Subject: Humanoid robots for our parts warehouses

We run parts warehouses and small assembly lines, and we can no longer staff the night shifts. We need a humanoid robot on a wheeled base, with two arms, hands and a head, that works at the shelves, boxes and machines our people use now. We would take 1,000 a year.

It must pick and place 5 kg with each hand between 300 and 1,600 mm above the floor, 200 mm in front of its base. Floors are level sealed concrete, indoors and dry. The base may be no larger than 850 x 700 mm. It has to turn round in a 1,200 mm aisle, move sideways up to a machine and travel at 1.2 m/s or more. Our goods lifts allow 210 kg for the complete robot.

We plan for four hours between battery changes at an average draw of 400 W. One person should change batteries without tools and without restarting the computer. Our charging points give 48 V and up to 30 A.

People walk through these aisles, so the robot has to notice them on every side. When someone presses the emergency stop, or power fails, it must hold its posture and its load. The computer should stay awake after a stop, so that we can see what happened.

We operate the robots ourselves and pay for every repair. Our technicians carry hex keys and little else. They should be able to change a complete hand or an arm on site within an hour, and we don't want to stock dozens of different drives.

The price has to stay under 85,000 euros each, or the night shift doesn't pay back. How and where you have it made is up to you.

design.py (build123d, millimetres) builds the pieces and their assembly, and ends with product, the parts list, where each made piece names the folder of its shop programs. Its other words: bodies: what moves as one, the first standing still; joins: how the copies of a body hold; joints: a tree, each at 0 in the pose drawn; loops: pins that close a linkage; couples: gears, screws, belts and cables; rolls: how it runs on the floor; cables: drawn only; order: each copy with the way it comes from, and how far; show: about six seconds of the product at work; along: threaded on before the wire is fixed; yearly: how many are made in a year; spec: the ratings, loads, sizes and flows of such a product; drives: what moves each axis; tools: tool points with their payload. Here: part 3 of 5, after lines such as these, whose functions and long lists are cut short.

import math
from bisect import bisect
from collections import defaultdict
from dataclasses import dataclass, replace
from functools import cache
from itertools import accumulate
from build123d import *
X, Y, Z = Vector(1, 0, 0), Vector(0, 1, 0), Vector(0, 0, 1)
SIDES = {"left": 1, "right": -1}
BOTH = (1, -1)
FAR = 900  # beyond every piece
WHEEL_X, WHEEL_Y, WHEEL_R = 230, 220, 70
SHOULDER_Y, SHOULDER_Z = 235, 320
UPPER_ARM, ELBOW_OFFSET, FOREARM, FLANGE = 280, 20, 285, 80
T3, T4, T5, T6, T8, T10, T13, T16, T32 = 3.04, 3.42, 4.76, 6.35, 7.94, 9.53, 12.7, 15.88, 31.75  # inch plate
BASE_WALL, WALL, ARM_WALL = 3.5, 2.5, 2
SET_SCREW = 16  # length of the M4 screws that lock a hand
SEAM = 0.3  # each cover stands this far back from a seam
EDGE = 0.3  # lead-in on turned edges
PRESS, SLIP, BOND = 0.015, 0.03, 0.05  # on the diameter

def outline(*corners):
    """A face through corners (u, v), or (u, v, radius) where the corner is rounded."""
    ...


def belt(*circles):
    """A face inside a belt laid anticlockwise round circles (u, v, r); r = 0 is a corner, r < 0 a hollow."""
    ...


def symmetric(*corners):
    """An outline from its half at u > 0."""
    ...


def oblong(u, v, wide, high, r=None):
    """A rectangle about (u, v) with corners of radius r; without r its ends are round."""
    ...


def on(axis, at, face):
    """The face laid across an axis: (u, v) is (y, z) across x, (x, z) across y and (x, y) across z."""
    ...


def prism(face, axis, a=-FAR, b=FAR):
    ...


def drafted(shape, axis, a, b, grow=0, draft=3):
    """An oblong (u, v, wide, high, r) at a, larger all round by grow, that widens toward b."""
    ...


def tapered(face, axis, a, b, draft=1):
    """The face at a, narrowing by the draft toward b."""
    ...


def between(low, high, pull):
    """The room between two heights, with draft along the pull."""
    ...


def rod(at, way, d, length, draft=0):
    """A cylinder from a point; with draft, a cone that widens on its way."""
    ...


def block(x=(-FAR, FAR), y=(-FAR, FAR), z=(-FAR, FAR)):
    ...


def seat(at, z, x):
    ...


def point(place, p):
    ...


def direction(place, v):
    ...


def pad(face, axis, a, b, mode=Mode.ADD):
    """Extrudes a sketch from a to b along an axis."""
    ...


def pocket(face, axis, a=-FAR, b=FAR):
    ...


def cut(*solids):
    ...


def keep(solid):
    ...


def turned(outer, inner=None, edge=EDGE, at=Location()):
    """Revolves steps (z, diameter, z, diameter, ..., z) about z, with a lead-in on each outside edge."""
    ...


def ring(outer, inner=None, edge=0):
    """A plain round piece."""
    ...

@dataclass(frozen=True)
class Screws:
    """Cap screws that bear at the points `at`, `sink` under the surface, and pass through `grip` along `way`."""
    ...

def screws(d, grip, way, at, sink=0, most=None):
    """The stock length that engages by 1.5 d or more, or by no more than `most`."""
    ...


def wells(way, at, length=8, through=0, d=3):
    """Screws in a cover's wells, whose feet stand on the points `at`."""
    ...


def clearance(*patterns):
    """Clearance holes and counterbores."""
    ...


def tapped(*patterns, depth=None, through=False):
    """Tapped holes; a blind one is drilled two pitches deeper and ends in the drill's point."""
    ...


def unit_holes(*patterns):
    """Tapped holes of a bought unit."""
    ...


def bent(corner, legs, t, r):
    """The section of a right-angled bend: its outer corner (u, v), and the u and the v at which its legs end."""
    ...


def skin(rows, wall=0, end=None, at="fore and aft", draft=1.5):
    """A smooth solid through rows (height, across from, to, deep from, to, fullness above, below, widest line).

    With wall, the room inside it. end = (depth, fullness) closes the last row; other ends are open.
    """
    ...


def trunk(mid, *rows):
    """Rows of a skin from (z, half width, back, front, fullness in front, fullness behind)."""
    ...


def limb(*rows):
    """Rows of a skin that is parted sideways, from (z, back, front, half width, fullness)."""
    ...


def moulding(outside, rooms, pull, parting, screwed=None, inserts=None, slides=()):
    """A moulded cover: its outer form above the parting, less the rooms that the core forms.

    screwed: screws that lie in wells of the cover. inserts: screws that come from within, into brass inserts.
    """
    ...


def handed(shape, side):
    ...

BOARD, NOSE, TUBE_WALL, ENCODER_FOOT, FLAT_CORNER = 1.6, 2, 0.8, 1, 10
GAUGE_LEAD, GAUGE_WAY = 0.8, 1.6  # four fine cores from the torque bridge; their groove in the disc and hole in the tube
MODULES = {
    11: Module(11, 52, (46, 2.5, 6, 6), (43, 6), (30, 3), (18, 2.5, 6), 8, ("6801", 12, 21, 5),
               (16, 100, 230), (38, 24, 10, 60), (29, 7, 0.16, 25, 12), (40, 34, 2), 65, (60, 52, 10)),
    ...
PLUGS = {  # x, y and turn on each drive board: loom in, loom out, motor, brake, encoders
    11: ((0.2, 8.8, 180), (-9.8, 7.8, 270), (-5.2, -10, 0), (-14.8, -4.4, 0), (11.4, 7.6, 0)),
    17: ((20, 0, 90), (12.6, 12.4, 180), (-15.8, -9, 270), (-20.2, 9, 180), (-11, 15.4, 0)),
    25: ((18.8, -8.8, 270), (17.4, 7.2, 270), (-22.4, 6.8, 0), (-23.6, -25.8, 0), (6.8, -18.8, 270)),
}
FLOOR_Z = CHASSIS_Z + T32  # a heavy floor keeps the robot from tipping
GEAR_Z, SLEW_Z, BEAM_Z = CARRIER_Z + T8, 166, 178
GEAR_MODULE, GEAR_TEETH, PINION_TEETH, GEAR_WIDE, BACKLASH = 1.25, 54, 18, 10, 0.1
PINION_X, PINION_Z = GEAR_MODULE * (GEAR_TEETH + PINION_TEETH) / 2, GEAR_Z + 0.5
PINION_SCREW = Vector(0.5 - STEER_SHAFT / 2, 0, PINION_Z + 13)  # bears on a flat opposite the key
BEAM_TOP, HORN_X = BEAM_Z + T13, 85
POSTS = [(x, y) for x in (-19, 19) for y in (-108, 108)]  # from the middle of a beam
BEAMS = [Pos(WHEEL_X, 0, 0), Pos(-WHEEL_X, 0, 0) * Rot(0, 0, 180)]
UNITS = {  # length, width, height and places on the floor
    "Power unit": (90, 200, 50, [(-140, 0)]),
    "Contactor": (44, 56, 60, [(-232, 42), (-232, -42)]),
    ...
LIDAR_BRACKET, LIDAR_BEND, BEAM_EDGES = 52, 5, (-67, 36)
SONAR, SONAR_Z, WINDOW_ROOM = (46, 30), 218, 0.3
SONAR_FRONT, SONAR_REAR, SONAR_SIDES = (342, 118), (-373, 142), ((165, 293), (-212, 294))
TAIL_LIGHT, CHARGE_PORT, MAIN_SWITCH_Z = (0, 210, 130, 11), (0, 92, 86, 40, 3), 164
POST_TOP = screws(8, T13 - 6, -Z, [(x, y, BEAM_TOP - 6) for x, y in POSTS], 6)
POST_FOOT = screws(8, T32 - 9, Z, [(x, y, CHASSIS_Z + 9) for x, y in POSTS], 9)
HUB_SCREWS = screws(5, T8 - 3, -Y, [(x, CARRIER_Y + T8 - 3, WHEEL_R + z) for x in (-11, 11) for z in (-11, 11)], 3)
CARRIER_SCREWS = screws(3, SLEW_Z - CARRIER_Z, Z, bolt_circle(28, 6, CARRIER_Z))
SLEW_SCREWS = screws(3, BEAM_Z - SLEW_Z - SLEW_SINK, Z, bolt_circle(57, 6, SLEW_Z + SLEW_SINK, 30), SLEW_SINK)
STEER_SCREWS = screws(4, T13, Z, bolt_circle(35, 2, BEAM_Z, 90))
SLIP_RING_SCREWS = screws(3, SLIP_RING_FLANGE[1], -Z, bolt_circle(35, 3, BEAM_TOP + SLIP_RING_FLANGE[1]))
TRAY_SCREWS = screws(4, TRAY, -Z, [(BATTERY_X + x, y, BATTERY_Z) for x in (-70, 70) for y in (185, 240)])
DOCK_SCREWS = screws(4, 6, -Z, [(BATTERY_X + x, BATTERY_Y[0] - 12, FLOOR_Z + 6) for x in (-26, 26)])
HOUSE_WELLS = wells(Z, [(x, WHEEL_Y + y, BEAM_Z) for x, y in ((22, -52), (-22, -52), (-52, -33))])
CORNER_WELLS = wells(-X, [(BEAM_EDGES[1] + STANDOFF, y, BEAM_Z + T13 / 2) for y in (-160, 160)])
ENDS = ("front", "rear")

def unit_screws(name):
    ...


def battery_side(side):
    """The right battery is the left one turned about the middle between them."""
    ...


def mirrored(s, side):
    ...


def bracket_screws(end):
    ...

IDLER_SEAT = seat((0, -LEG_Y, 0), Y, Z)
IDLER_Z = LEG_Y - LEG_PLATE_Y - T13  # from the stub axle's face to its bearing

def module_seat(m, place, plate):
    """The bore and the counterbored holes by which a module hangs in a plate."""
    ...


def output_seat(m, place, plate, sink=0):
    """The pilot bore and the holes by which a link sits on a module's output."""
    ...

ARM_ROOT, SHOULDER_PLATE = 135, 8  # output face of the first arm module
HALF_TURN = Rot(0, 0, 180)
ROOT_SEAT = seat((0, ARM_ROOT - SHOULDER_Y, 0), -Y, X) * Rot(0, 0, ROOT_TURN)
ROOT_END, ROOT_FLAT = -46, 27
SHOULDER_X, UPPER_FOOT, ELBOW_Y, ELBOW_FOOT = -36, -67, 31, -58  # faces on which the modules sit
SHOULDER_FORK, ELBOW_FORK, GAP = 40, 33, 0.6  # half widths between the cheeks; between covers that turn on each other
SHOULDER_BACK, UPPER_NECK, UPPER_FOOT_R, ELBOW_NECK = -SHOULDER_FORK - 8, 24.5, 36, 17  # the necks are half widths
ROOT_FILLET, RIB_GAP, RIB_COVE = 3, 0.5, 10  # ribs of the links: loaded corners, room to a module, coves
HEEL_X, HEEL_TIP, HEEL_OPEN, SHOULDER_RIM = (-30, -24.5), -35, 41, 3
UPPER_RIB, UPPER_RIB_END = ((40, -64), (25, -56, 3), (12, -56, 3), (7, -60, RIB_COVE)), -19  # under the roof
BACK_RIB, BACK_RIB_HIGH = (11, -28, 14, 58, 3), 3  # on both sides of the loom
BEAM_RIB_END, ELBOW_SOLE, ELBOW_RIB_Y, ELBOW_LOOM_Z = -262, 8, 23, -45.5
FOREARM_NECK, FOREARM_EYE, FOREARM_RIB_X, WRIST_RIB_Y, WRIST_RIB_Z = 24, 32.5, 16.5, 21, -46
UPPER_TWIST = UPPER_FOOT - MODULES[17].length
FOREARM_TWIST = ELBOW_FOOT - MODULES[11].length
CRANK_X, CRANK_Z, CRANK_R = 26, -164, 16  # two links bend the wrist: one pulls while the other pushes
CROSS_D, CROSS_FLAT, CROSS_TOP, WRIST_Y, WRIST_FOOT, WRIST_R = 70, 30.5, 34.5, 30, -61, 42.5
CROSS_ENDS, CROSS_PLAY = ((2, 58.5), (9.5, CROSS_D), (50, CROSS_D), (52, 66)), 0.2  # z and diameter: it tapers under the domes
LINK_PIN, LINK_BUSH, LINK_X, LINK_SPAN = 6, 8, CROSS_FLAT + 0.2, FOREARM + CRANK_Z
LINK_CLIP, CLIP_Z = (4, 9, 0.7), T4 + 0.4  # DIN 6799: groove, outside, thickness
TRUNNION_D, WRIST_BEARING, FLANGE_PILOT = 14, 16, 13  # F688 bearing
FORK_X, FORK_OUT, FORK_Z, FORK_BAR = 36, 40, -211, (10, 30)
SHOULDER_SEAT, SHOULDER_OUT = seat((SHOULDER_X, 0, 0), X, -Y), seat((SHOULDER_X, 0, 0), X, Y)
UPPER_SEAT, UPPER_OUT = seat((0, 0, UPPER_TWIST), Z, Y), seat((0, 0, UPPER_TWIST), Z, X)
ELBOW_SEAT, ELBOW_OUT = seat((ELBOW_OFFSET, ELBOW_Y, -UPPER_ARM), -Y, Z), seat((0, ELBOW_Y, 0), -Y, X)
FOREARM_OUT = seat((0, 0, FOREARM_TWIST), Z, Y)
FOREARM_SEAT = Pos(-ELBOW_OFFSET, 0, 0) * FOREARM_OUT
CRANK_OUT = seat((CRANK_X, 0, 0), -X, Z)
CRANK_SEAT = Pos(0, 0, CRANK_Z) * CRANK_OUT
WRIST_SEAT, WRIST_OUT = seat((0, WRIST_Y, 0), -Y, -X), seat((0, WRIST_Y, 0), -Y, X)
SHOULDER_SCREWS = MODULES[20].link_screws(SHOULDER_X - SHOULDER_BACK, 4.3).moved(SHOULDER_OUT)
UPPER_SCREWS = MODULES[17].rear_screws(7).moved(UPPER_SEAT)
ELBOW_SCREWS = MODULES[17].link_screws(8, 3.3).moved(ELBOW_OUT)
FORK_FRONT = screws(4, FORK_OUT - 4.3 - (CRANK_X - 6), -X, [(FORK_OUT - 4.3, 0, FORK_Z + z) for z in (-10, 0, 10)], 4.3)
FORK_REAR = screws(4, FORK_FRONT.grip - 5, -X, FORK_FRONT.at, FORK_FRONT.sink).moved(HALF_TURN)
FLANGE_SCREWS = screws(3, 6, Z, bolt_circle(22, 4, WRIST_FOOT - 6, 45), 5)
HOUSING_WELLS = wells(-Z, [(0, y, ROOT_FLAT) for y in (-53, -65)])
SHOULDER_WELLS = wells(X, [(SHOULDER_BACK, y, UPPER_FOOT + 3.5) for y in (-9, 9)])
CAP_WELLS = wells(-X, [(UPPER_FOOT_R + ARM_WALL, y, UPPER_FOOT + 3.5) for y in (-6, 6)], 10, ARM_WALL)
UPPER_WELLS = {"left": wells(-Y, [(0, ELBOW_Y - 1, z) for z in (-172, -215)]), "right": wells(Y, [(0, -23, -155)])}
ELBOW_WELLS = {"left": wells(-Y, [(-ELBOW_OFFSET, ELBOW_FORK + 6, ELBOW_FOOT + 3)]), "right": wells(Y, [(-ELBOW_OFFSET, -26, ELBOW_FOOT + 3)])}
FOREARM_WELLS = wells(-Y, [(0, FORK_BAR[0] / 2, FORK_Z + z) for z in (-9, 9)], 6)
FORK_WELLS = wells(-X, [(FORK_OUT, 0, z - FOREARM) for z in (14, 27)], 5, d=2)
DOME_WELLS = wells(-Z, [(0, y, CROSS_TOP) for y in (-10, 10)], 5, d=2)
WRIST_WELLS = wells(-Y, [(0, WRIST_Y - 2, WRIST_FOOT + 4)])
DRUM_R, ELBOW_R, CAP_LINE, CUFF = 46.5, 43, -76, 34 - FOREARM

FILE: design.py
HOUSING_ROWS = trunk(0, (18, 39, -33, 33, 5, 5), (45, 39, -33, 33, 5, 5), (62, 39.2, -33, 33, 4.8, 4.8), (70, 42, -35, 35, 3.2, 3.2), (75.4, 46, -42, 42, 2.2, 2.2))
ROOF = ((15, -46), (46, -62.5))  # under the drum; it slopes so that the arm can swing in
SHOULDER_ROWS = trunk(0, (-145.5, 42, -42, 42, 2.1, 2.1), (-105, 42, -44.5, 42.5, 2.1, 2.2), (-70, 42, -55, 46, 2.3, 3.3), (-38, 43.5, -56, 53, 3.8, 4), (49, 49, -56, 56, 5.2, 5))
UPPER_ROWS = limb((-146.5, -42, 42, 42, 2.1), (-195, -42, 42, 42, 2.2), (-228, -39, 36, 41, 3), (-255, -28.5, 33, 39, 3.6), (-290, -16, 31, 37, 4))
ELBOW_ROWS = limb((-122.5, -61, 21, 41, 2), (-95, -59, 20.5, 41.5, 2.1), (-62, -54.5, 18.5, 45, 2.7), (-46, -50.5, 21, 47, 3.2),
                  (-30, -46.5, 34, 48.5, 4), (-15, -44, 41, 49, 4.3), (ELBOW_R, -ELBOW_R, ELBOW_R, 49, 4.4))
FOREARM_ROWS = limb((-123.5, -41, 41, 41, 2), (-158, -43, 43, 40, 2.8), (-200, -43.2, 43.2, 36.5, 2.9), (CUFF, -43.2, 43.2, 33, 3.2))
FORK_ROWS = trunk(0, (CUFF - GAP, 33, -43.2, 43.2, 3.2, 3.2), (-268, 32.8, -43.2, 43.2, 3.3, 3.3), (-FOREARM - 33, 32.6, -43.2, 43.2, 3.4, 3.4))
WRIST_ROWS = limb((-71.5, -29, 29, 29.5, 2), (-58, -29.5, 29.5, 35.5, 2.3), (-38, -30, 30, 40.3, 3), (-24, -31.5, 31.5, 40.8, 3.4), (34.5, -34.5, 34.5, 41, 3.6))


def foot(r, plate, half, flat=6):
    """A round foot of radius r with a flat at u = r, and a tongue that runs under the plate at u = plate[0] to plate[1]."""
    inner, outer = plate
    return belt((outer, -half, 0), (inner, -half - 6, -6), (0, 0, r), (r - 4, -flat, 4), (r - 4, flat, 4), (0, 0, r), (inner, half + 6, -6), (outer, half, 0))


def round_room(u, v, d):
    """What a rib leaves free round a module or drum of diameter d."""
    return Pos(u, v) * Face(Wire.make_circle(d / 2 + RIB_GAP))


def rooted(face, axis, floor, top):
    """A rib that rises from a plate's face, with a fillet all round its root."""
    below = floor - math.copysign(1, top - floor)
    slab = prism(oblong(0, 0, FAR, FAR, 0), axis, below, floor)
    body = slab.fuse(prism(face, axis, below, top))
    k = "xyz".index(axis)
    root = [e for e in body.edges() if abs(tuple(e.center())[k] - floor) < 0.01 and e.length < FAR / 2]
    return body.fillet(ROOT_FILLET, root).cut(slab)

def make_shoulder_bracket():
    m, root, back, heel = MODULES[20], ARM_ROOT - SHOULDER_Y, SHOULDER_X + 1, -64
    half = [(30, ROOT_FLAT, 16), (HEEL_X[0], ROOT_FLAT), (HEEL_X[0], 20), (back, 20)]
    webs = outline((ROOT_END, ROOT_FLAT), (ROOT_END, -ROOT_FLAT), (HEEL_TIP, -ROOT_FLAT), (HEEL_TIP, ROOT_FLAT))
    with BuildPart() as bracket:
        pad(oblong(0, 0, 60, 60) & oblong(0, 0, 62, 2 * ROOT_FLAT, 0), "y", root, heel)
        pad(outline(*half, *((x, -z, *r) for x, z, *r in reversed(half))), "y", heel, ROOT_END)
        for x, neck, cove in ((back, 20, -44), (HEEL_X[0], ROOT_FLAT, -38.5)):
            pad(belt((0, 0, 43), (cove, neck + 10, -10), (ROOT_END, neck, 0), (ROOT_END, -neck, 0), (cove, -neck - 10, -10)), "x", x, back + 8)
        add(rod((back, 0, 0), -X, 86, SHOULDER_RIM))
        for web in (webs - round_room(0, 0, m.d) - oblong(0, 0, -2 * ROOT_END, HEEL_OPEN, RIB_COVE)).faces():
            pad(web, "x", *HEEL_X)
        fixed = m.front_screws(8).moved(SHOULDER_SEAT)
        cut(rod((back + 8, 0, 0), -X, m.spigot, FAR))
        clearance(replace(fixed, sink=fixed.sink + SHOULDER_RIM))
        output_seat(m, ROOT_SEAT, ROOT_END - root)
        tapped(HOUSING_WELLS, HOUSING_WELLS.moved(Rot(0, 180, 0)))
    return bracket.part


def make_upper_arm_bracket():
    m, top = MODULES[20], UPPER_FOOT + 7
    sole = foot(UPPER_FOOT_R, (6 - SHOULDER_FORK, SHOULDER_BACK), UPPER_NECK, 9)
    with BuildPart() as bracket:
        pad(belt((0, 0, 31), (-UPPER_NECK - 20, -48, -20), (-UPPER_NECK, UPPER_FOOT, 0), (UPPER_NECK, UPPER_FOOT, 0), (UPPER_NECK + 20, -48, -20)), "x", SHOULDER_BACK, -SHOULDER_FORK)
        add(rod((SHOULDER_X, 0, 0), -X, m.disc[0], SHOULDER_FORK + SHOULDER_X))
        pad(sole, "z", UPPER_FOOT, top)
        ribs = rooted(symmetric((UPPER_RIB[0][0], UPPER_FOOT), *UPPER_RIB), "x", -SHOULDER_FORK, UPPER_RIB_END)
        add(ribs & prism(sole, "z", UPPER_FOOT, 0))
        for s in BOTH:
            pad(oblong(s * BACK_RIB[0], *BACK_RIB[1:]), "x", SHOULDER_BACK - BACK_RIB_HIGH, SHOULDER_BACK)
        cut(rod((0, 0, UPPER_FOOT), Z, 24, 7), rod((SHOULDER_X, 0, -53), -X, 9, FAR))  # loom
        cut(rod((0, 0, 0), -X, m.pilot, FAR))
        clearance(replace(SHOULDER_SCREWS, sink=SHOULDER_SCREWS.sink + BACK_RIB_HIGH), UPPER_SCREWS)
        tapped(SHOULDER_WELLS, CAP_WELLS)
    return bracket.part


def make_upper_arm_beam():
    half, top, web, end = 24.5, UPPER_TWIST, ELBOW_Y - 8, -238
    side = belt((half, top, 0), (-half, top, 0), (-half, end, 0), (-45, -266, -30), (ELBOW_OFFSET, -UPPER_ARM, 36), (half + 6, end - 1, -6))
    rails = (side & symmetric((half, BEAM_RIB_END), (half, top))) - symmetric((half - 4, end, 5.5), (half - 4, top - 18, 5.5))
    with BuildPart() as beam:
        pad(side, "y", web, ELBOW_Y - 1)
        pad(rails - round_room(ELBOW_OFFSET, -UPPER_ARM, MODULES[17].d), "y", 5, web)
        pad(symmetric((half, -23, 14), (half, web)), "z", top - 18, top)
        module_seat(MODULES[17], ELBOW_SEAT, 7)
        output_seat(MODULES[17], UPPER_OUT, 18)
        tapped(UPPER_WELLS["left"], depth=7, through=True)
        tapped(UPPER_WELLS["right"])
    return beam.part


def make_elbow_bracket():
    m, x, half, top, out = MODULES[17], -ELBOW_OFFSET, ELBOW_NECK, ELBOW_FOOT + ELBOW_SOLE, ELBOW_FORK + 6
    side = belt((0, 0, 25), (x - half + 20, top, 20), (x - half, ELBOW_FOOT, 0), (x + half, ELBOW_FOOT, 0), (x + half + RIB_COVE, top, -RIB_COVE))
    with BuildPart() as bracket:
        pad(side, "y", ELBOW_FORK, out)
        add(rod((0, ELBOW_Y, 0), Y, m.disc[0], ELBOW_FORK - ELBOW_Y))
        pad(Pos(x, 0) * Rot(0, 0, -90) * foot(26, (-ELBOW_RIB_Y, -out), half), "z", ELBOW_FOOT, top)
        saddle = oblong(x, ELBOW_FOOT, 60, 50, 0) - round_room(0, 0, 2 * (ELBOW_R + GAP))
        add(rooted(saddle, "y", ELBOW_FORK, ELBOW_RIB_Y) & prism(side, "y"))
        cut(rod((x, 0, ELBOW_FOOT), Z, 20, ELBOW_SOLE), rod((x, ELBOW_RIB_Y, ELBOW_LOOM_Z), Y, 7.5, FAR))  # loom
        cut(rod((0, 0, 0), Y, m.pilot, FAR))
        clearance(ELBOW_SCREWS, MODULES[11].rear_screws(ELBOW_SOLE).moved(FOREARM_SEAT))
        tapped(*ELBOW_WELLS.values())
    return bracket.part


def make_forearm_frame():
    top, end, half, eye = FOREARM_TWIST, FORK_Z - FORK_BAR[1] / 2, FOREARM_NECK, (0, CRANK_Z, FOREARM_EYE)
    side = belt((-12, end, 0), (12, end, 0), eye, (half, top - 6, 0), (half, top, 0), (-half, top, 0), (-half, top - 6, 0), eye)
    room = Pos(0, CRANK_Z) * Rot(0, 0, 90) * MODULES[11].flatted(RIB_GAP)
    with BuildPart() as frame:
        pad(side, "x", CRANK_X - 6, CRANK_X - 1)
        pad((side & oblong(0, top, 2 * FOREARM_EYE, 48, 0)) - room, "x", FOREARM_RIB_X, CRANK_X - 6)
        pad(belt((0, 0, 19), (12, 6 - half, 6), (CRANK_X - 1, -half, 0), (CRANK_X - 1, half, 0), (12, half - 6, 6)), "z", top - 6, top)
        module_seat(MODULES[11], CRANK_SEAT, 5)
        output_seat(MODULES[11], FOREARM_OUT, 6)
        clearance(FORK_FRONT)
    return frame.part


def make_fork_bar():
    with BuildPart() as bar:
        pad(oblong(0, FORK_Z, *FORK_BAR, 0), "x", 1 - CRANK_X, CRANK_X - 6)
        tapped(FORK_FRONT, FORK_REAR)
        tapped(FOREARM_WELLS, depth=FORK_BAR[0], through=True)
    return bar.part


def make_fork_cheek():
    """Its foot stands between the two links."""
    with BuildPart() as cheek:
        pad(belt((0, -FOREARM, 11.5), (0, FORK_Z + 6, 12)), "x", FORK_X, FORK_OUT)
        pad(oblong(0, FORK_Z, *FORK_BAR, 2), "x", CRANK_X - 1, FORK_X)
        cut(rod((0, 0, -FOREARM), X, WRIST_BEARING - PRESS, FAR))
        clearance(FORK_FRONT)
        tapped(FORK_WELLS, depth=FORK_OUT - FORK_X, through=True)
    return cheek.part


def make_wrist_outer_ring():
    return ring((-1.1, 18, 0, WRIST_BEARING, 3.9), 12.05)


def make_wrist_inner_ring():
    return ring((-1.1, 11.95, 3.9), 8, EDGE)


def make_wrist_crank():
    with BuildPart() as crank:
        pad(belt((0, 0, 19.5), (CRANK_R, 0, 6), (0, 0, 19.5), (-CRANK_R, 0, 6)), "x", CRANK_X, CROSS_FLAT)
        output_seat(MODULES[11], CRANK_OUT, CROSS_FLAT - CRANK_X, 3.1)
        cut(*(rod((0, s * CRANK_R, 0), X, LINK_PIN, FAR) for s in BOTH))
    return crank.part


def make_wrist_link():
    with BuildPart() as link:
        with BuildSketch(Plane.YZ.offset(LINK_X)) as blank:
            with Locations((0, -LINK_SPAN / 2)):
                Rectangle(6, LINK_SPAN)
            with Locations((0, 0), (0, -LINK_SPAN)):
                Circle(6)
            fillet([v for v in blank.vertices() if abs(abs(v.X) - 3) < 0.01], 6)
            with Locations((0, 0), (0, -LINK_SPAN)):
                Circle(LINK_BUSH / 2, mode=Mode.SUBTRACT)
        extrude(amount=T4)
    return link.part


def make_link_bush():
    return ring((0.2, LINK_BUSH + 3 * PRESS, 3.2), LINK_PIN + 2 * SLIP)


def make_link_pin():
    groove, _, thick = LINK_CLIP
    return ring((-4.2, LINK_PIN + 2 * PRESS, CLIP_Z, groove, CLIP_Z + thick + 0.05, LINK_PIN, CLIP_Z + 1.4), edge=EDGE / 2)


def make_link_clip():
    groove, d, thick = LINK_CLIP
    with BuildPart() as clip:
        turned((0, d, thick), groove, 0)
        pocket(symmetric((1.7, 0), (1.7, 1.5), (2.4, d / 2)), "z")
    return clip.part


def make_wrist_cross(blank=False):
    """The flats of the module face the trunnions and the link pins, and leave them their wall."""
    m, front, rear = MODULES[11], CROSS_ENDS[0][0], CROSS_ENDS[-1][0]
    floor, spigot, bore = m.disc[1], m.spigot / 2, m.d / 2 - 1
    inside = ((bore, rear), (bore, floor), (spigot + EDGE, floor), (spigot, floor - EDGE), (spigot, front))
    with BuildPart() as cross:
        revolve(WRIST_SEAT * on("y", 0, outline(*((d / 2, z) for z, d in CROSS_ENDS), *inside)), Axis.Y)
        clearance(m.front_screws(5).moved(WRIST_SEAT))
        if not blank:
            cut(WRIST_SEAT * prism(m.flatted(CROSS_PLAY), "z", floor, rear))
            keep(block((-CROSS_FLAT, CROSS_FLAT), z=(-CROSS_TOP, CROSS_TOP)))
            for s in BOTH:
                cut(rod((0, 0, 0), X * s, TRUNNION_D, FAR), rod((0, s * CRANK_R, 0), X, LINK_PIN, FAR))
            tapped(DOME_WELLS, DOME_WELLS.moved(Rot(0, 180, 0)), depth=6, through=True)
    return cross.part


def make_wrist_trunnion():
    """Pressed in until its foot is flush with the flat of the cross."""
    with BuildPart() as trunnion:
        turned((CROSS_FLAT - 4.2, TRUNNION_D + 3 * PRESS, CROSS_FLAT, 10, FORK_X - 1.1, 8 + PRESS, FORK_X + 3.9))
    return trunnion.part


def make_wrist_yoke():
    top, cover, step = WRIST_FOOT + 8, WRIST_Y - 2, WRIST_Y - 5
    with BuildPart() as yoke:
        pad(belt((0, 0, 19.5), (-33, -30, -20), (-13, -43, 0), (13, -43, 0), (33, -30, -20)), "y", WRIST_Y, WRIST_Y + 5)
        pad(symmetric((13, -51), (13, -36)), "y", step, WRIST_Y)
        pad(symmetric((13, top), (13, -51)), "y", step, cover)
        pad(symmetric((13, top), (13, WRIST_RIB_Z)), "y", WRIST_RIB_Y, step)
        half = [(13, -cover, 0), (19, -WRIST_RIB_Y, -6), (0, 0, 20), (19, WRIST_RIB_Y, -6), (13, cover, 0)]
        pad(belt(*half, *((-u, -v, r) for u, v, r in half)), "z", WRIST_FOOT, top)
        cut(rod((0, 0, WRIST_FOOT), Z, FLANGE_PILOT, 8), rod((0, 0, -47), Y, 5.5, FAR))  # pilot, loom
        output_seat(MODULES[11], WRIST_OUT, 5, 3.2)
        tapped(FLANGE_SCREWS, depth=8, through=True)
        tapped(WRIST_WELLS, WRIST_WELLS.moved(HALF_TURN))
    return yoke.part


def make_tool_flange():
    """The hand's spigot goes into the 31.5 H7 centre of ISO 9409-1-50; two cross screws lock and clock it."""
    with BuildPart() as flange:
        turned((-FLANGE, 58, 8 - FLANGE, 40, WRIST_FOOT, FLANGE_PILOT - SLIP, WRIST_FOOT + 2), (-FLANGE, 31.5, 8 - FLANGE, 9, WRIST_FOOT + 2))
        cut(*(rod((0, 0, 4 - FLANGE), X * s, 4, FAR) for s in BOTH))
        clearance(FLANGE_SCREWS)
    return flange.part


def make_shoulder_housing():
    """One of two like halves: a drum round the second module, and a neck that flares into the flank."""
    half = SHOULDER_FORK - GAP
    neck = lambda wall: seat((0, 0, 0), -Y, Z) * skin(HOUSING_ROWS, wall)
    with BuildPart() as form:
        add(neck(0))
        keep(tapered(oblong(0, 0, 200, 2 * HOUSING_ROWS[-1][0] - 0.2, 0), "z", -2, 50, 0.6))
        add(rod((-60, 0, 0), X, 2 * DRUM_R, 120) & tapered(oblong(0, 0, 2 * half, 200, 0), "z", -1, 50, 0.6))
    return moulding(form.part, [neck(ARM_WALL), rod((-60, 0, 0), X, 2 * (DRUM_R - ARM_WALL), 120)], Z, SEAM / 2, HOUSING_WELLS)


def shoulder_form(wall=0):
    return skin(SHOULDER_ROWS, wall, (SHOULDER_ROWS[-1][0], 5.2))


def shoulder_fork():
    """The room between the cheeks, down to the roof."""
    return prism(symmetric(ROOF[0], ROOF[1], (60, ROOF[1][1]), (60, 60)), "x", -SHOULDER_FORK, SHOULDER_FORK)


def make_shoulder_rear_cover():
    return moulding(shoulder_form(), [shoulder_form(ARM_WALL), shoulder_fork()], -X, SEAM / 2, SHOULDER_WELLS)


def make_shoulder_cap():
    """Its two roof ribs reach back under the drum and close the fork."""
    def rib(s):
        (a, top), (b, low) = ROOF
        across = lambda lean: outline((s * (a + lean), top - 1.5 * lean), (s * b, low - lean), (s * b, low - 3.5 + lean), (s * (a + lean), top - 3.5 + 0.5 * lean))
        return Solid.make_loft([on("x", x, across(lean)).outer_wire() for x, lean in ((GAP - SHOULDER_FORK, 1.15), (56, 0.05))], ruled=True)

    ribs = [rib(s) for s in BOTH]
    behind = block((-100, SEAM / 2), (-100, 100), (-100, 100)).cut(*(r & shoulder_form(ARM_WALL + SEAM) for r in ribs))
    outside = shoulder_form() & block((-100, 100), (-100, 100), (-100, 100)).cut(between(-200, CAP_LINE, X))
    return moulding(outside, [shoulder_form(ARM_WALL).cut(*ribs), shoulder_fork(), behind], X, -SHOULDER_FORK, CAP_WELLS)


def make_shoulder_front_cover():
    """Its tab lies under the wells of the cap, whose screws hold both."""
    tab = lambda a, b, low, high: block((a, b), (-13, 13), (low, high))
    with BuildPart() as form:
        add(shoulder_form())
        keep(between(SHOULDER_ROWS[0][0] + 0.1, CAP_LINE, X))
        add(tab(UPPER_FOOT_R - 1, UPPER_FOOT_R + ARM_WALL, CAP_LINE - 1, UPPER_FOOT + 7))
        clearance(CAP_WELLS)
    return moulding(form.part, [shoulder_form(ARM_WALL).cut(tab(UPPER_FOOT_R, 100, CAP_LINE - 2.4, 100))], X, SEAM / 2)


def elbow_sweep(r, up):
    """What the other limb sweeps about the elbow, from folded to bent back; up is 1 for the upper arm."""
    return belt(*((0, 0, r), (-120, -up * 50, r), (0, -up * 120, r), (120, 0, r))[::up])


def make_upper_arm_cover(side):
    s, elbow, floor = SIDES[side], Pos(ELBOW_OFFSET, 0, -UPPER_ARM), ELBOW_FORK - GAP

    def form(w):
        scoop = elbow * tapered(elbow_sweep(ELBOW_R + 1.2 + w, 1), "y", s * (floor - w), s * 50, -8)
        return skin(UPPER_ROWS, w, at="sideways").fuse(elbow * rod(-Y * s, Y * s, 2 * (ELBOW_R - w), 40, draft=-1)).cut(scoop)

    hole = elbow * rod((0, 0, 0), Y * s, MODULES[17].spigot + 2 if s > 0 else MODULES[17].d + 2, 40, draft=-0.6)
    return moulding(form(0), [form(ARM_WALL), hole], Y * s, SEAM / 2, UPPER_WELLS[side])


def make_elbow_cover(side):
    s = SIDES[side]
    outside, room = (skin(ELBOW_ROWS, wall, (ELBOW_R, 4.4), "sideways") for wall in (0, ARM_WALL))
    saddle = lambda w: elbow_sweep(ELBOW_R + 1 + w, -1)
    fork = [tapered(face, "y", s * ELBOW_FORK, -s, -0.6) for face in (saddle(0), outline((0, 0), (30, -90), (100, -90), (100, 0)))]
    ledge = tapered(saddle(2.4), "y", s * 50, -s, 0.6) & tapered(oblong(-55, -30, 40, 60, 0), "y", s * 50, -s, 0.6)  # closes the saddle behind
    return moulding(outside & between(ELBOW_ROWS[0][0] + 0.1, 100, Y * s), [room.cut(ledge), *fork], Y * s, SEAM / 2, ELBOW_WELLS[side])


def make_forearm_cover():
    outside, room = (skin(FOREARM_ROWS, wall, at="sideways") for wall in (0, ARM_WALL))
    return moulding(outside & between(CUFF + 0.1, FOREARM_ROWS[0][0] - 0.1, Y), [room], Y, SEAM / 2, FOREARM_WELLS)


def make_fork_cap():
    outside, room = (skin(FORK_ROWS, wall, (33, 3.4)) for wall in (0, ARM_WALL))
    return moulding(outside, [room], X, FORK_X - 2.4, FORK_WELLS)


def make_wrist_dome():
    """One of two that make a ball of the cross, between the fork's caps and the cheeks of the wrist cover."""
    outside, room = (Solid.make_sphere(WRIST_R - wall, Plane((0, 0, 0), x_dir=-Z, z_dir=X)) for wall in (0, 1.6))
    beside = block((-60, 60), (-60, 60), (0, 32)).cut(drafted((0, 0, 2 * CROSS_FLAT, 2 * (WRIST_Y - GAP), 10), "z", -1, 33, draft=-0.6))
    return moulding(outside, [room, beside], Z, SEAM, DOME_WELLS)


def make_wrist_cover():
    outside, room = (skin(WRIST_ROWS, wall, (WRIST_ROWS[-1][0], 3.6), "sideways") for wall in (0, ARM_WALL))
    fork = prism(symmetric((WRIST_Y, -45.5, 16), (WRIST_Y, 60)), "x")
    return moulding(outside & between(WRIST_ROWS[0][0] + 0.1, 100, Y), [room, fork], Y, SEAM / 2, WRIST_WELLS)


# ======== Hand: drawn as the left one, its palm toward -y
# A digit's frames lie in its joints; it points along -z and bends toward -y. A servo's body lies along +z.
PALM_ROWS = ((-0.5, -26, 26, -26, 26, 2, 2, 0), (-14, -27.5, 27.5, -23.5, 25.4, 2.2, 2.2, 0), (-32, -33, 33, -15, 22, 2.7, 3, 0),
             (-55, -37.5, 37.5, -11.5, 19, 3.4, 4, 0), (-82, -38.5, 38.5, -10.5, 15.5, 4.4, 4.6, 0), (-109, -38, 38, -10, 13.6, 4.6, 4.6, 0))
KNUCKLE_ARC = (16, 4)
FINGERS = {  # knuckle x and z, lengths of the proximal and the middle phalanx
    "index finger": (27, -102, 43, 23),
    "middle finger": (9, -105, 43, 27),
    "ring finger": (-9, -101, 40, 27),
    "little finger": (-27, -93, 40, 23),
}
THUMB_AT, THUMB_YOKE, METACARPAL, THUMB_PHALANX = (18, 0, -40), 25, 61, 25
FINGER_HALF, THUMB_HALF, JOINT_R, JOINT_ROOM, CHEEK_X = 8, 9, 7, 9, 5.7
TIP_LONG, TIP_ROOT = 22, -8
SERVO_BODY, KNUCKLE_SERVO, FINGER_SERVO, SQUARE = (9, 12), 40, 30, 4.5
TENDON, TENDON_X, DRUMS = 0.6, 5, (5, 6.3)  # radii of the servo's boss and of the distal phalanx's
TIP_RATIO = round((2 * DRUMS[0] + TENDON) / (2 * DRUMS[1] + TENDON), 1)
PALM_Y, PALM_BEND, SPIGOT_FACE, SPIGOT_BORE = SERVO_BODY[1] / 2, 3.2, -3, 10
LOCK_FLOOR = 12.5  # from the spigot's axis to the tips of the set screws
PALM_PLATE = ((16, 0), (16, -22, 6), (12, -29, 4), (12, -51, 3), (32, -60, 6), (32, -92, 3), (-17, -92, 3), (-17, -83, 2), (-32, -83, 3), (-32, -56, 20), (-16, -20, 10), (-16, 0))
HUB = (0, -17, 26, 12, 1)
BACK_SCREWS = screws(2, T3, -Y, [(0, PALM_Y + T3, z) for z in (16, 36)], most=3)
TAIL_SCREW = Screws(2, 5, 1.3, -X, (Vector(SERVO_BODY[0] / 2 + 1.3, 0, FINGER_SERVO - 3),), 4)
SPIGOT_SCREWS = screws(3, T3, Z, [(x, y, SPIGOT_FACE - T3) for x, y in ((-11, -5), (11, -5), (0, -12))])
HUB_FIXING = screws(2, 7, Y, [(x, PALM_Y - 7, HUB[1]) for x in (-10, 10)])
HAND_WELLS = wells(Y, [(0, PALM_Y, z) for z in (-29.5, -56)], 8, T3)


def make_servo(long):
    """The worm wheel lies in the head; the bosses beside it hold the output's bearings."""
    wide, deep = SERVO_BODY
    with BuildPart() as case:
        pad(oblong(0, long / 2, deep, long, 0), "x", -wide / 2, wide / 2)
        turned((-5.5, 2 * DRUMS[0], -wide / 2, 2 * JOINT_R, wide / 2, 2 * DRUMS[0], 5.5), edge=0, at=seat((0, 0, 0), X, Z))
        cut(rod((-6, 0, 0), X, 6.6, 12), rod((-2.1, 0, 0), X, 11.1, 4.2))
        if long == KNUCKLE_SERVO:
            unit_holes(BACK_SCREWS)
        else:
            tapped(TAIL_SCREW, depth=wide, through=True)
    return case.part


def make_servo_output():
    with BuildPart() as shaft:
        turned((-5.6, 6.5, -2, 11, 2, 6.5, 5.6), edge=0, at=seat((0, 0, 0), X, Z))
        pad(oblong(0, 0, SQUARE, SQUARE, 0), "x", -7.8, 7.8)
    return shaft.part


def half_shell(profile, half):
    """The outer form of one of the two like halves of a phalanx."""
    body = tapered(profile, "x", 0, half)
    add(body.fillet(half - 4.5, body.faces().sort_by(Axis.X)[-1].edges()))


def square_hole():
    pocket(oblong(0, 0, SQUARE - 3 * PRESS, SQUARE - 3 * PRESS, 0), "x")


def joint_room(z, deep=CHEEK_X, reach=JOINT_ROOM):
    """Where the walls stand back from a joint."""
    return tapered(oblong(0, z, 40, 2 * reach, 0), "x", deep, -1, -1)


def servo_pocket(length):
    return tapered(oblong(0, -length / 2, SERVO_BODY[1] + 0.1, length, 0), "x", SERVO_BODY[0] / 2, -1, -1)


def make_proximal_phalanx(length):
    """Its cheeks sit on the knuckle servo's output; it holds the servo of the middle joint."""
    with BuildPart() as form:
        half_shell(belt((0, 0, 8.3), (0, -length, 8)), FINGER_HALF)
        square_hole()
        clearance(TAIL_SCREW.moved(Pos(0, 0, -length)))
    return moulding(form.part, [joint_room(0), servo_pocket(length), joint_room(-length, 12, 8.6)], X, 0.05)


def make_thumb_metacarpal():
    """Holds two servos, tail to tail."""
    with BuildPart() as form:
        half_shell(belt((0, 0, 8.6), (0, -24, 10.2), (0, -METACARPAL, 8.3), (0, -24, 10.2)), THUMB_HALF)
        clearance(*metacarpal_screws())
    return moulding(form.part, [joint_room(0, 12, 9.6), servo_pocket(METACARPAL), joint_room(-METACARPAL, 12)], X, 0.05)


def metacarpal_screws():
    return TAIL_SCREW.moved(Rot(180, 0, 0)), TAIL_SCREW.moved(Pos(0, 0, -METACARPAL))


def shell_screw(z):
    """Each half has the head of one thread-forming screw, and takes the thread of the other."""
    return Screws(2, 10, 5.8, -X, (Vector(5.8, 3.8, z),), 4)


def shell_holes(z):
    s = shell_screw(z)
    clearance(s)
    return rod((-1, -s.at[0].Y, z), X, 1.6, 6.2)


def crossing(length):
    """Where the tendons cross in a middle phalanx."""
    return -round(length * DRUMS[0] / sum(DRUMS), 1)


def make_middle_phalanx(length, half=FINGER_HALF):
    """Its cheeks sit on the finger servo's output, and hold the pin of the distal phalanx."""
    z = crossing(length)
    with BuildPart() as form:
        half_shell(belt((0, 0, 8.1), (0, -length, 7.6)), half)
        square_hole()
        cut(rod((0, 0, -length), X, 2, half))
        pilot = shell_holes(z)
    bosses = [rod((-1, s * shell_screw(z).at[0].Y, z), X, 5, 8, draft=1) for s in BOTH]
    room = tapered(oblong(0, -length / 2, 12, length, 0), "x", CHEEK_X, -1, -1).fuse(joint_room(0), joint_room(-length, reach=8.2)).cut(*bosses)
    return moulding(form.part, [room, pilot], X, 0)


def make_thumb_yoke():
    """Two like halves sit on the swing servo's output, and clamp the square ends of the next one between them."""
    z = -THUMB_YOKE / 2 - 0.5
    with BuildPart() as form:
        half_shell(outline((8, 8, 8), (-8, 8, 8), (-8, -THUMB_YOKE - 12), (8, -THUMB_YOKE - 12)), FINGER_HALF)
        keep(prism(belt((0, 20, 8.5), (0, -THUMB_YOKE, 8.5)), "y"))
        square_hole()
        pilot = shell_holes(z)
    fork = tapered(oblong(0, -THUMB_YOKE - 2.5, 2 * CHEEK_X, 20, 0), "x", 10, -1, -0.6)
    notch = prism(oblong(0, -THUMB_YOKE, SQUARE, SQUARE, 0), "y", -12, 12)
    lead = tapered(oblong(0, z, 1.6, THUMB_YOKE / 2, 0), "x", 0.7, -1, -3)
    return moulding(form.part, [joint_room(0, reach=8.5), fork, notch, lead, pilot], X, 0)


def distal_stem():
    return prism(symmetric((1.4, -16, 1), (2.2, -5)), "x", -SERVO_BODY[0] / 2, SERVO_BODY[0] / 2)


def make_distal_phalanx():
    """The nipples of the two tendons lie in the notches of its two drums."""
    half = SERVO_BODY[0] / 2
    with BuildPart() as phalanx:
        side = ((1.1, 5.5), (2.6, 5.5), (2.7, 1.2), (4.6, 1.2), (4.7, 5.5), (DRUMS[1], 5.5), (DRUMS[1], half), (JOINT_R - 0.1, half))
        revolve(on("z", 0, outline(*((x, r) for r, x in side), (0, JOINT_R), *((-x, r) for r, x in side[::-1]))), Axis.X)
        add(distal_stem())
        cut(*(rod((s * half, 0, -5.8), X * s, 1.6, 2) for s in BOTH))
    return phalanx.part


def make_fingertip(half=FINGER_HALF):
    with BuildPart() as tip:
        extrude(on("z", TIP_ROOT, oblong(0, 0, 2 * half - 0.4, 15, 7)), TIP_LONG + TIP_ROOT, dir=-Z, taper=5)
        fillet(tip.edges().group_by(Axis.Z)[0], 5.5)
        cut(distal_stem(), rod((0, 0, -15), -Z, 2.4, 1.7))  # socket, and room for the stem's gate mark
    return tip.part


def make_hand_spigot():
    """Fits the tool flange, whose two cross screws tighten in the drill points of its two blind holes."""
    dimple = Solid.revolve(on("y", 0, outline((0, -1.2), (2.1, 0.06), (2.1, SET_SCREW), (0, SET_SCREW))), 360, Axis.Z)
    with BuildPart() as spigot:
        turned((SPIGOT_FACE, 44, 0, 31.5 - SLIP, 7.5), SPIGOT_BORE)
        cut(*(seat((s * LOCK_FLOOR, 0, 4), X * s, Z) * dimple for s in BOTH))
        tapped(SPIGOT_SCREWS, depth=7.5 - SPIGOT_FACE, through=True)
    return spigot.part


def digit_seats(side):
    """Where the five servos of the palm lie."""
    s = SIDES[side]
    return {"thumb": seat(THUMB_AT, -X, Z * s)} | {name: seat((x, 0, z), Z, X * s) for name, (x, z, *_) in FINGERS.items()}


def make_palm_frame(side):
    s = SIDES[side]
    with BuildPart() as frame:
        pad(bent((s * (PALM_Y + T3), SPIGOT_FACE), (-s * 17, -120), T3, PALM_BEND), "x", -40, 40)
        pad(outline(*PALM_PLATE), "y", -FAR, FAR, Mode.INTERSECT)
        pocket(oblong(0, -s * 15, 40, 16, 0) - oblong(0, 0, 32, 34, 9), "z")
        cut(rod((0, -2 * s, 0), -Z, 6.4, 10))  # loom
        clearance(*(mirrored(fixed, side) for fixed in (SPIGOT_SCREWS, HAND_WELLS)), *(BACK_SCREWS.moved(p) for p in digit_seats(side).values()))
        tapped(mirrored(HUB_FIXING, side), depth=T3, through=True)
    return frame.part


def make_hand_controller():
    with BuildPart() as unit:
        pad(oblong(*HUB), "y", PALM_Y - 7, PALM_Y)
        clearance(HUB_FIXING)
    return unit.part


def hand_form(side, wall=0):
    return handed(skin(PALM_ROWS, wall, KNUCKLE_ARC, "sideways"), side)


def finger_room(side, a, b):
    """Where the four fingers turn."""
    steps = [(x + u, z + JOINT_ROOM) for x, z, *_ in FINGERS.values() for u in (9, -9)]
    face = outline((60, -130), (60, steps[0][1]), *steps[1:-1], (-60, steps[-1][1]), (-60, -130))
    return prism(face, "y", SIDES[side] * a, SIDES[side] * b)


def make_palm(side):
    s = SIDES[side]
    thumb = drafted((THUMB_AT[0] + 20, THUMB_AT[2], 60, 18, 3), "y", -s * 30, s, draft=0.6)
    behind = block((-80, 80), (-s * SEAM / 2, s * 40), (-150, 40))  # only the wells reach past the seam, to the frame
    return moulding(hand_form(side), [behind, hand_form(side, ARM_WALL), finger_room(side, -30, 1), thumb], -Y * s, -PALM_Y - 1, mirrored(HAND_WELLS, side))


def make_hand_cover(side):
    """Its end is a hood over the knuckles."""
    s = SIDES[side]
    thumb = drafted((THUMB_AT[0] + 20, THUMB_AT[2], 40, 18, 3), "y", s * 3, -s, draft=1)
    return moulding(hand_form(side), [hand_form(side, ARM_WALL), finger_room(side, -1, JOINT_ROOM), thumb], Y * s, SEAM / 2, inserts=mirrored(HAND_WELLS, side))


# ======== Assembly: places, joints and the order of work
PLACES, BODIES = defaultdict(list), defaultdict(list)
JOINS, JOINTS, COUPLES, LOOPS, DRIVES, CABLES, TOOLS, WHEELS, ORDER = ([] for _ in range(9))
LINKS, FITTED, HERE = {}, {}, Location()

class Link:
    """What moves as one, and where its frame lies."""

    def __init__(self, name, frame):
        self.name, self.frame = name, frame
        LINKS.setdefault(name, self)

    def __mul__(self, place):
        return Link(self.name, self.frame * place)

    def at(self, *p):
        return [round(v, 9) for v in point(self.frame, Vector(*p))]  # fine enough for the wrist's linkage to close

    def way(self, v):
        return [round(c, 12) for c in direction(self.frame, Vector(v).normalized())]

    def copy(self, piece):
        PLACES[piece].append(self.frame)
        BODIES[self.name].append(f"{piece}-{len(PLACES[piece])}")
        return BODIES[self.name][-1]

    def hinge(self, joint, body, axis, angle=0, limits=None):
        """The next link, turned to angle about this frame's origin; limits count from the straight pose."""
        JOINTS.append({"name": joint, "type": "hinge", "on": self.name, "moves": body, "at": self.at(), "axis": self.way(axis)})
        if limits:
            JOINTS[-1]["range"] = [round(limit - angle, 2) for limit in limits]
        return Link(body, self.frame * Location((0, 0, 0), tuple(axis), angle))


class Bench:
    """A group that is built aside, step by step; without a name, the robot itself."""

    def __init__(self, name=None):
        self.name, self.steps = name, [] if name else ORDER

    def step(self, copies, link, way, travel):
        self.steps.append({"put": copies, **({"from": link.way(way), "travel": travel} if way is not None else {})})
        return copies

    def put(self, piece, link, way=None, travel=150, **joins):
        (copy,) = self.step([link.copy(piece)], link, way, travel)
        JOINS.extend([copy, other, how] for how, other in joins.items())
        return copy

    def unit(self, parts, way=None, travel=150):
        """The parts of a bought unit, each on its own link; way lies in the frame of the first."""
        return self.step([link.copy(piece) for piece, link in parts], parts[0][1], way, travel)

    def fit(self, group, link=None, way=None, travel=200):
        ORDER.append({"group": group.name, "steps": group.steps})
        self.step(["@" + group.name], link, way, travel)

    def screw(self, link, *patterns, beside=None):
        """beside: the way by which the screws are brought before their holes."""
        for s in patterns:
            copies = [(link * Plane(p, z_dir=-s.way).location).copy(f"Screw M{s.d}x{s.length}") for p in s.at]
            self.step(copies, link, -s.way, round(s.length + s.sink + 2))
            if beside:
                self.steps[-1] = {"put": copies, "path": [list(direction(link.frame, move)) for move in (-s.way * (s.length + 30), beside)]}

    def inserts(self, link, s, host):
        for p in s.at:
            self.put("Insert", link * Plane(p + s.way * s.grip, z_dir=-s.way).location, Z, 10, press=host)


def join(how, host, *copies):
    JOINS.extend([copy, host, how] for copy in copies)


def cable(d, *points, finish="black rubber"):
    """Points are (link, place) or (link, place, direction)."""
    through = [[link.name, link.at(p), *(link.way(w) for w in way)] for link, p, *way in points]
    CABLES.append({"d": d, "finish": finish, "through": through})


SHARED = {11: 11, 17: 17, 20: 17, 25: 25, 32: 25}  # the size whose bearings, encoder rings and board a module takes
BRAKES = SHARED | {32: 32}  # the size whose brake and encoder head it takes


def plug(m, k):
    """Where a lead enters the board's plug number k."""
    x, y, turn = PLUGS[SHARED[m.size]][k]
    ahead, high = ((0, 0), 3.8) if k > 2 else ((3.5 if k == 2 else -2.5, 5), 3.8) if m.size >= 25 else ((0, -2), 2.4)
    return Vector(x, y, m.board_z + BOARD + high) + Vector(*ahead).rotate(Axis.Z, turn)


def wire_module(m, case):
    """The leads of motor, brake and encoders rise through the board, and go round its middle to their plugs."""
    (outer, _), (inner, _), over = *m.lead_holes, m.board_z + BOARD
    starts = ((outer, 0, m.cup_z - 3), (inner - 0.6, 0, m.encoder_z), (inner + 0.6, 0, m.encoder_z + 4))
    for k, ((x, y, z), d, colour) in enumerate(zip(starts, (2, 1.1, 1.1), ("red", "blue", "grey")), 2):
        end = plug(m, k)
        detour = [(case, (-m.tube / 2, math.copysign(m.tube / 2 + 3, end.Y), end.Z))] if end.X > 0 else []
        cable(d, (case, (x, y, z), Z), (case, (x, y, over), Z), *detour, (case, end), finish=f"{colour} plastic")


def wire_gauges(m, case, output):
    """The torque bridge's lead enters the cable tube, winds up it beside the loom, and shares the encoders' plug."""
    end, r, over = plug(m, 4), m.tube / 2 - TUBE_WALL - GAUGE_LEAD, m.board_z + BOARD
    start, toward = direction(case.frame.inverse() * output.frame, Y), Vector(end.X, end.Y).normalized()
    turn = math.degrees(math.atan2(start.cross(toward).Z, start.dot(toward)))
    low = m.gauge_z + 4 * GAUGE_LEAD
    groove = [(output, (0, y, m.gauge_z), -Y) for y in (m.hub / 2 + 0.4, m.tube / 2)]
    rise = [(output, (0, r, low), Z), (output, Vector(0, r, (low + over) / 2).rotate(Axis.Z, turn / 2)), (case, toward * r + Z * over, Z)]
    cable(GAUGE_LEAD, *groove, *rise, (case, end), finish="white plastic")


def build_module(joint, size, case, output, rated, speed, driven=None, sense=1, short=False):
    """One joint module; case and output are its frame on the two links."""
    m, small, brake, up = MODULES[size], SHARED[size], BRAKES[size], lambda z: Pos(0, 0, z)
    FITTED[joint] = m, case, output
    rotor = case.hinge(f"{joint} rotor", f"{joint} rotor", Z)
    bearing = lambda z: [(f"Outer ring {small}", case * up(z)), (f"Inner ring {small}", rotor * up(z))]
    bench, spindle, rear, front = (Bench(f"{joint} {part}") for part in ("module", "spindle", "rear cup", "output"))

    housing = bench.put(f"Motor housing {size}", case)
    outer, inner = bench.unit(bearing(m.housing_z + 1), Z)
    stator = bench.put(f"Stator {size}", case, Z, glue=housing)
    shaft = spindle.put(f"Motor shaft {size}", rotor)
    magnets = spindle.put(f"Rotor {size}", rotor, Z, glue=shaft)
    bench.fit(spindle, case, Z)
    bench.put(f"Shaft seal {small}", case * up(m.housing_z - NOSE - 0.2), -Z, press=housing)
    cup = rear.put(f"Short cup {size}" if short else f"Rear cup {size}", case)
    bench.closing = m.short_screws() if short else m.rear_screws()
    rear_outer, rear_inner = rear.unit(bearing(m.cup_z - NOSE), -Z)
    bench.fit(rear, case, Z)
    _, lining = bench.unit([(f"Brake {brake}", case * up(m.brake_z)), (f"Brake disc {brake}", rotor * up(m.brake_z))], Z)
    _, flexspline, wave = bench.unit([(f"Circular spline {size}", case), (f"Flexspline {size}", output), (f"Wave generator {size}", rotor)], -Z)
    disc = front.put(f"Output disc {size}", output)
    tube = front.put(f"Cable tube {size}", output, Z, glue=disc)
    if size <= 20:
        front.put(f"Strain gauges {size}", output, Z, glue=disc)
    bench.fit(front, case, -Z)
    bench.screw(output, m.disc_screws())
    encoder = ((f"Encoder head {brake}", case), (f"Motor encoder ring {small}", rotor), (f"Output encoder ring {small}", output))
    _, fast, slow = bench.unit([(part, link * up(m.encoder_z)) for part, link in encoder], Z)
    bench.screw(case, m.brake_screws())
    bench.put(f"Drive board {small}", case * up(m.board_z), Z)
    bench.screw(case, m.board_screws())

    join("press", housing, outer)
    join("press", cup, rear_outer)
    join("press", shaft, inner, rear_inner, lining, wave)
    join("glue", shaft, fast)
    join("glue", tube, slow)
    wire_module(m, case)
    if size <= 20:
        wire_gauges(m, case, output)
    axis = Vector(next(j["axis"] for j in JOINTS if j["name"] == joint))
    ratio = -m.reducer[1] * sense * round(axis.dot(Vector(case.way(Z))))
    COUPLES.append({"follows": rotor.name, "drive": joint, "ratio": ratio, "between": [wave, flexspline], "unit": True})
    DRIVES.append({"joint": driven or joint, "by": [stator, magnets], "rated": rated, "peak": round(1.8 * rated), "speed": speed, "brake": True})
    return bench


def hang(bench, module, size, case, plate, closed=True):
    """Closes a module, sets it into its plate from behind and screws it from the output side."""
    if closed:
        module.screw(case, module.closing)
    bench.fit(module, case, Z)
    bench.screw(case, MODULES[size].front_screws(plate))


def idler(bench, plate, fixed, turning):
    """Presses an idler bearing into its plate, and gives its inner ring."""
    outer, inner = bench.unit([("Idler outer ring", fixed * Pos(0, 0, IDLER_Z)), ("Idler inner ring", turning * Pos(0, 0, IDLER_Z))], -Z)
    join("press", plate, outer)
    return inner


def idler_plate(piece, link, *axles):
    """The stub axles are pressed in while the plate is bare. Each is (its place on the plate, the link that it turns with)."""
    bench = Bench(piece.lower())
    plate = bench.put(piece, link)
    for fixed, turning in axles:
        bench.put("Stub axle", turning * IDLER_SEAT, -Z, press=idler(bench, plate, fixed * IDLER_SEAT, turning * IDLER_SEAT))
    return bench


def build_wheel(bench, name, beam, s):
    """One steered wheel under the end s of an axle beam."""
    corner, drive = beam * Pos(0, s * WHEEL_Y, 0), beam * Pos(-PINION_X, s * WHEEL_Y, 0)
    carrier = (corner * Rot(0, 0, 90 - 90 * s) * Pos(0, 0, SLEW_Z)).hinge(f"{name} steer", f"{name} carrier", Z, 0, (-165, 165)) * Pos(0, 0, -SLEW_Z)
    pinion = (drive * Pos(0, 0, BEAM_TOP)).hinge(f"{name} pinion", f"{name} pinion", Z, 180 / PINION_TEETH) * Pos(0, 0, -BEAM_TOP)
    forward = Y * round(carrier.way(Y)[1])
    wheel = (carrier * Pos(0, 0, WHEEL_R)).hinge(f"{name} wheel", f"{name} wheel", forward) * seat((0, 0, 0), Y, X)

    bench.unit([("Slewing outer ring", corner), ("Slewing inner ring", carrier)], -Z)
    bench.screw(corner, SLEW_SCREWS)
    motor, shaft = bench.unit([("Steering motor", drive), ("Steering shaft", pinion)], Z)
    bench.screw(drive, STEER_SCREWS)
    small = bench.put("Steering pinion", pinion, -Z)
    bench.put("Pinion screw", pinion * seat(PINION_SCREW - X * 4, -X, Z), Z, 8)
    gear = bench.put("Steering gear", carrier, -Z)
    bench.put(f"Wheel house {name}", LINKS["base"], -Z)
    bench.screw(beam, mirrored(HOUSE_WELLS, "left" if s > 0 else "right"))
    bench.put("Wheel carrier", carrier, -Z)
    bench.screw(carrier, CARRIER_SCREWS)
    stator, rotor, tyre = bench.unit([("Hub stator", carrier), ("Hub rotor", wheel), ("Tyre", wheel)], -Z)
    bench.screw(carrier, HUB_SCREWS)
    bench.unit([("Slip ring", corner), ("Slip ring rotor", carrier)], Z)
    bench.screw(corner, SLIP_RING_SCREWS)

    COUPLES.append({"follows": pinion.name, "drive": f"{name} steer", "ratio": -GEAR_TEETH / PINION_TEETH, "between": [small, gear]})
    DRIVES.append({"joint": f"{name} steer", "by": [motor, shaft], "rated": 15, "peak": 30, "speed": 180})
    DRIVES.append({"joint": wheel.name, "by": [stator, rotor], "rated": 6, "peak": 18, "speed": 1230, "brake": True})
    WHEELS.append([wheel.name, tyre])


def build_chassis(robot, base):
    robot.put("Chassis plate", base)
    for name, (*_, places) in UNITS.items():
        for x, y in places:
            robot.put(name, base * Pos(x, y, FLOOR_Z), Z)
            robot.screw(base * Pos(x, y, FLOOR_Z), unit_screws(name))
    for side in SIDES:
        for piece, fixed in (("Battery tray", TRAY_SCREWS), ("Battery dock", DOCK_SCREWS)):
            robot.put(piece, base * battery_side(side), Z)
            robot.screw(base * battery_side(side), fixed)
    for end, place, way in zip(ENDS, BEAMS, BOTH):
        beam, axle = base * place, Bench(f"{end} axle")
        for x, y in POSTS:
            robot.put("Beam post", beam * Pos(x, y, 0), Z)
        robot.screw(beam, POST_FOOT)
        axle.put("Axle beam", beam)
        for side, s in SIDES.items():
            build_wheel(axle, f"{end} {side}", beam, s * way)
        axle.put(f"Lidar bracket {end}", beam, -bracket_screws(end).way)
        axle.screw(beam, bracket_screws(end))
        for p in CORNER_WELLS.at if end == "rear" else ():
            axle.put("Standoff", beam * seat((BEAM_EDGES[1], p.Y, p.Z), X, Z), Z)
        robot.fit(axle, base, Z, 300)
        robot.screw(beam, POST_TOP)


def build_shell(base, k):
    way, (x, y), (side_x, side_y) = BOTH[k], (SONAR_FRONT, SONAR_REAR)[k], SONAR_SIDES[k]
    bench = Bench(f"{ENDS[k]} shell")
    shell = bench.put(f"{ENDS[k].title()} shell", base)
    for s in BOTH:
        bench.put("Ultrasonic sensor", base * seat((x, s * y, SONAR_Z), Z * (s * way), X * way), X, glue=shell)
        bench.put("Ultrasonic sensor", base * seat((side_x, s * side_y, SONAR_Z), -Z * (s * way), Y * s), X, glue=shell)
    if way < 0:
        bench.put("Tail light", base, -X, glue=shell)
        bench.put("Main switch", base * seat((-385.5, 0, MAIN_SWITCH_Z), -X, Z), Z, clamp=shell)
    return bench
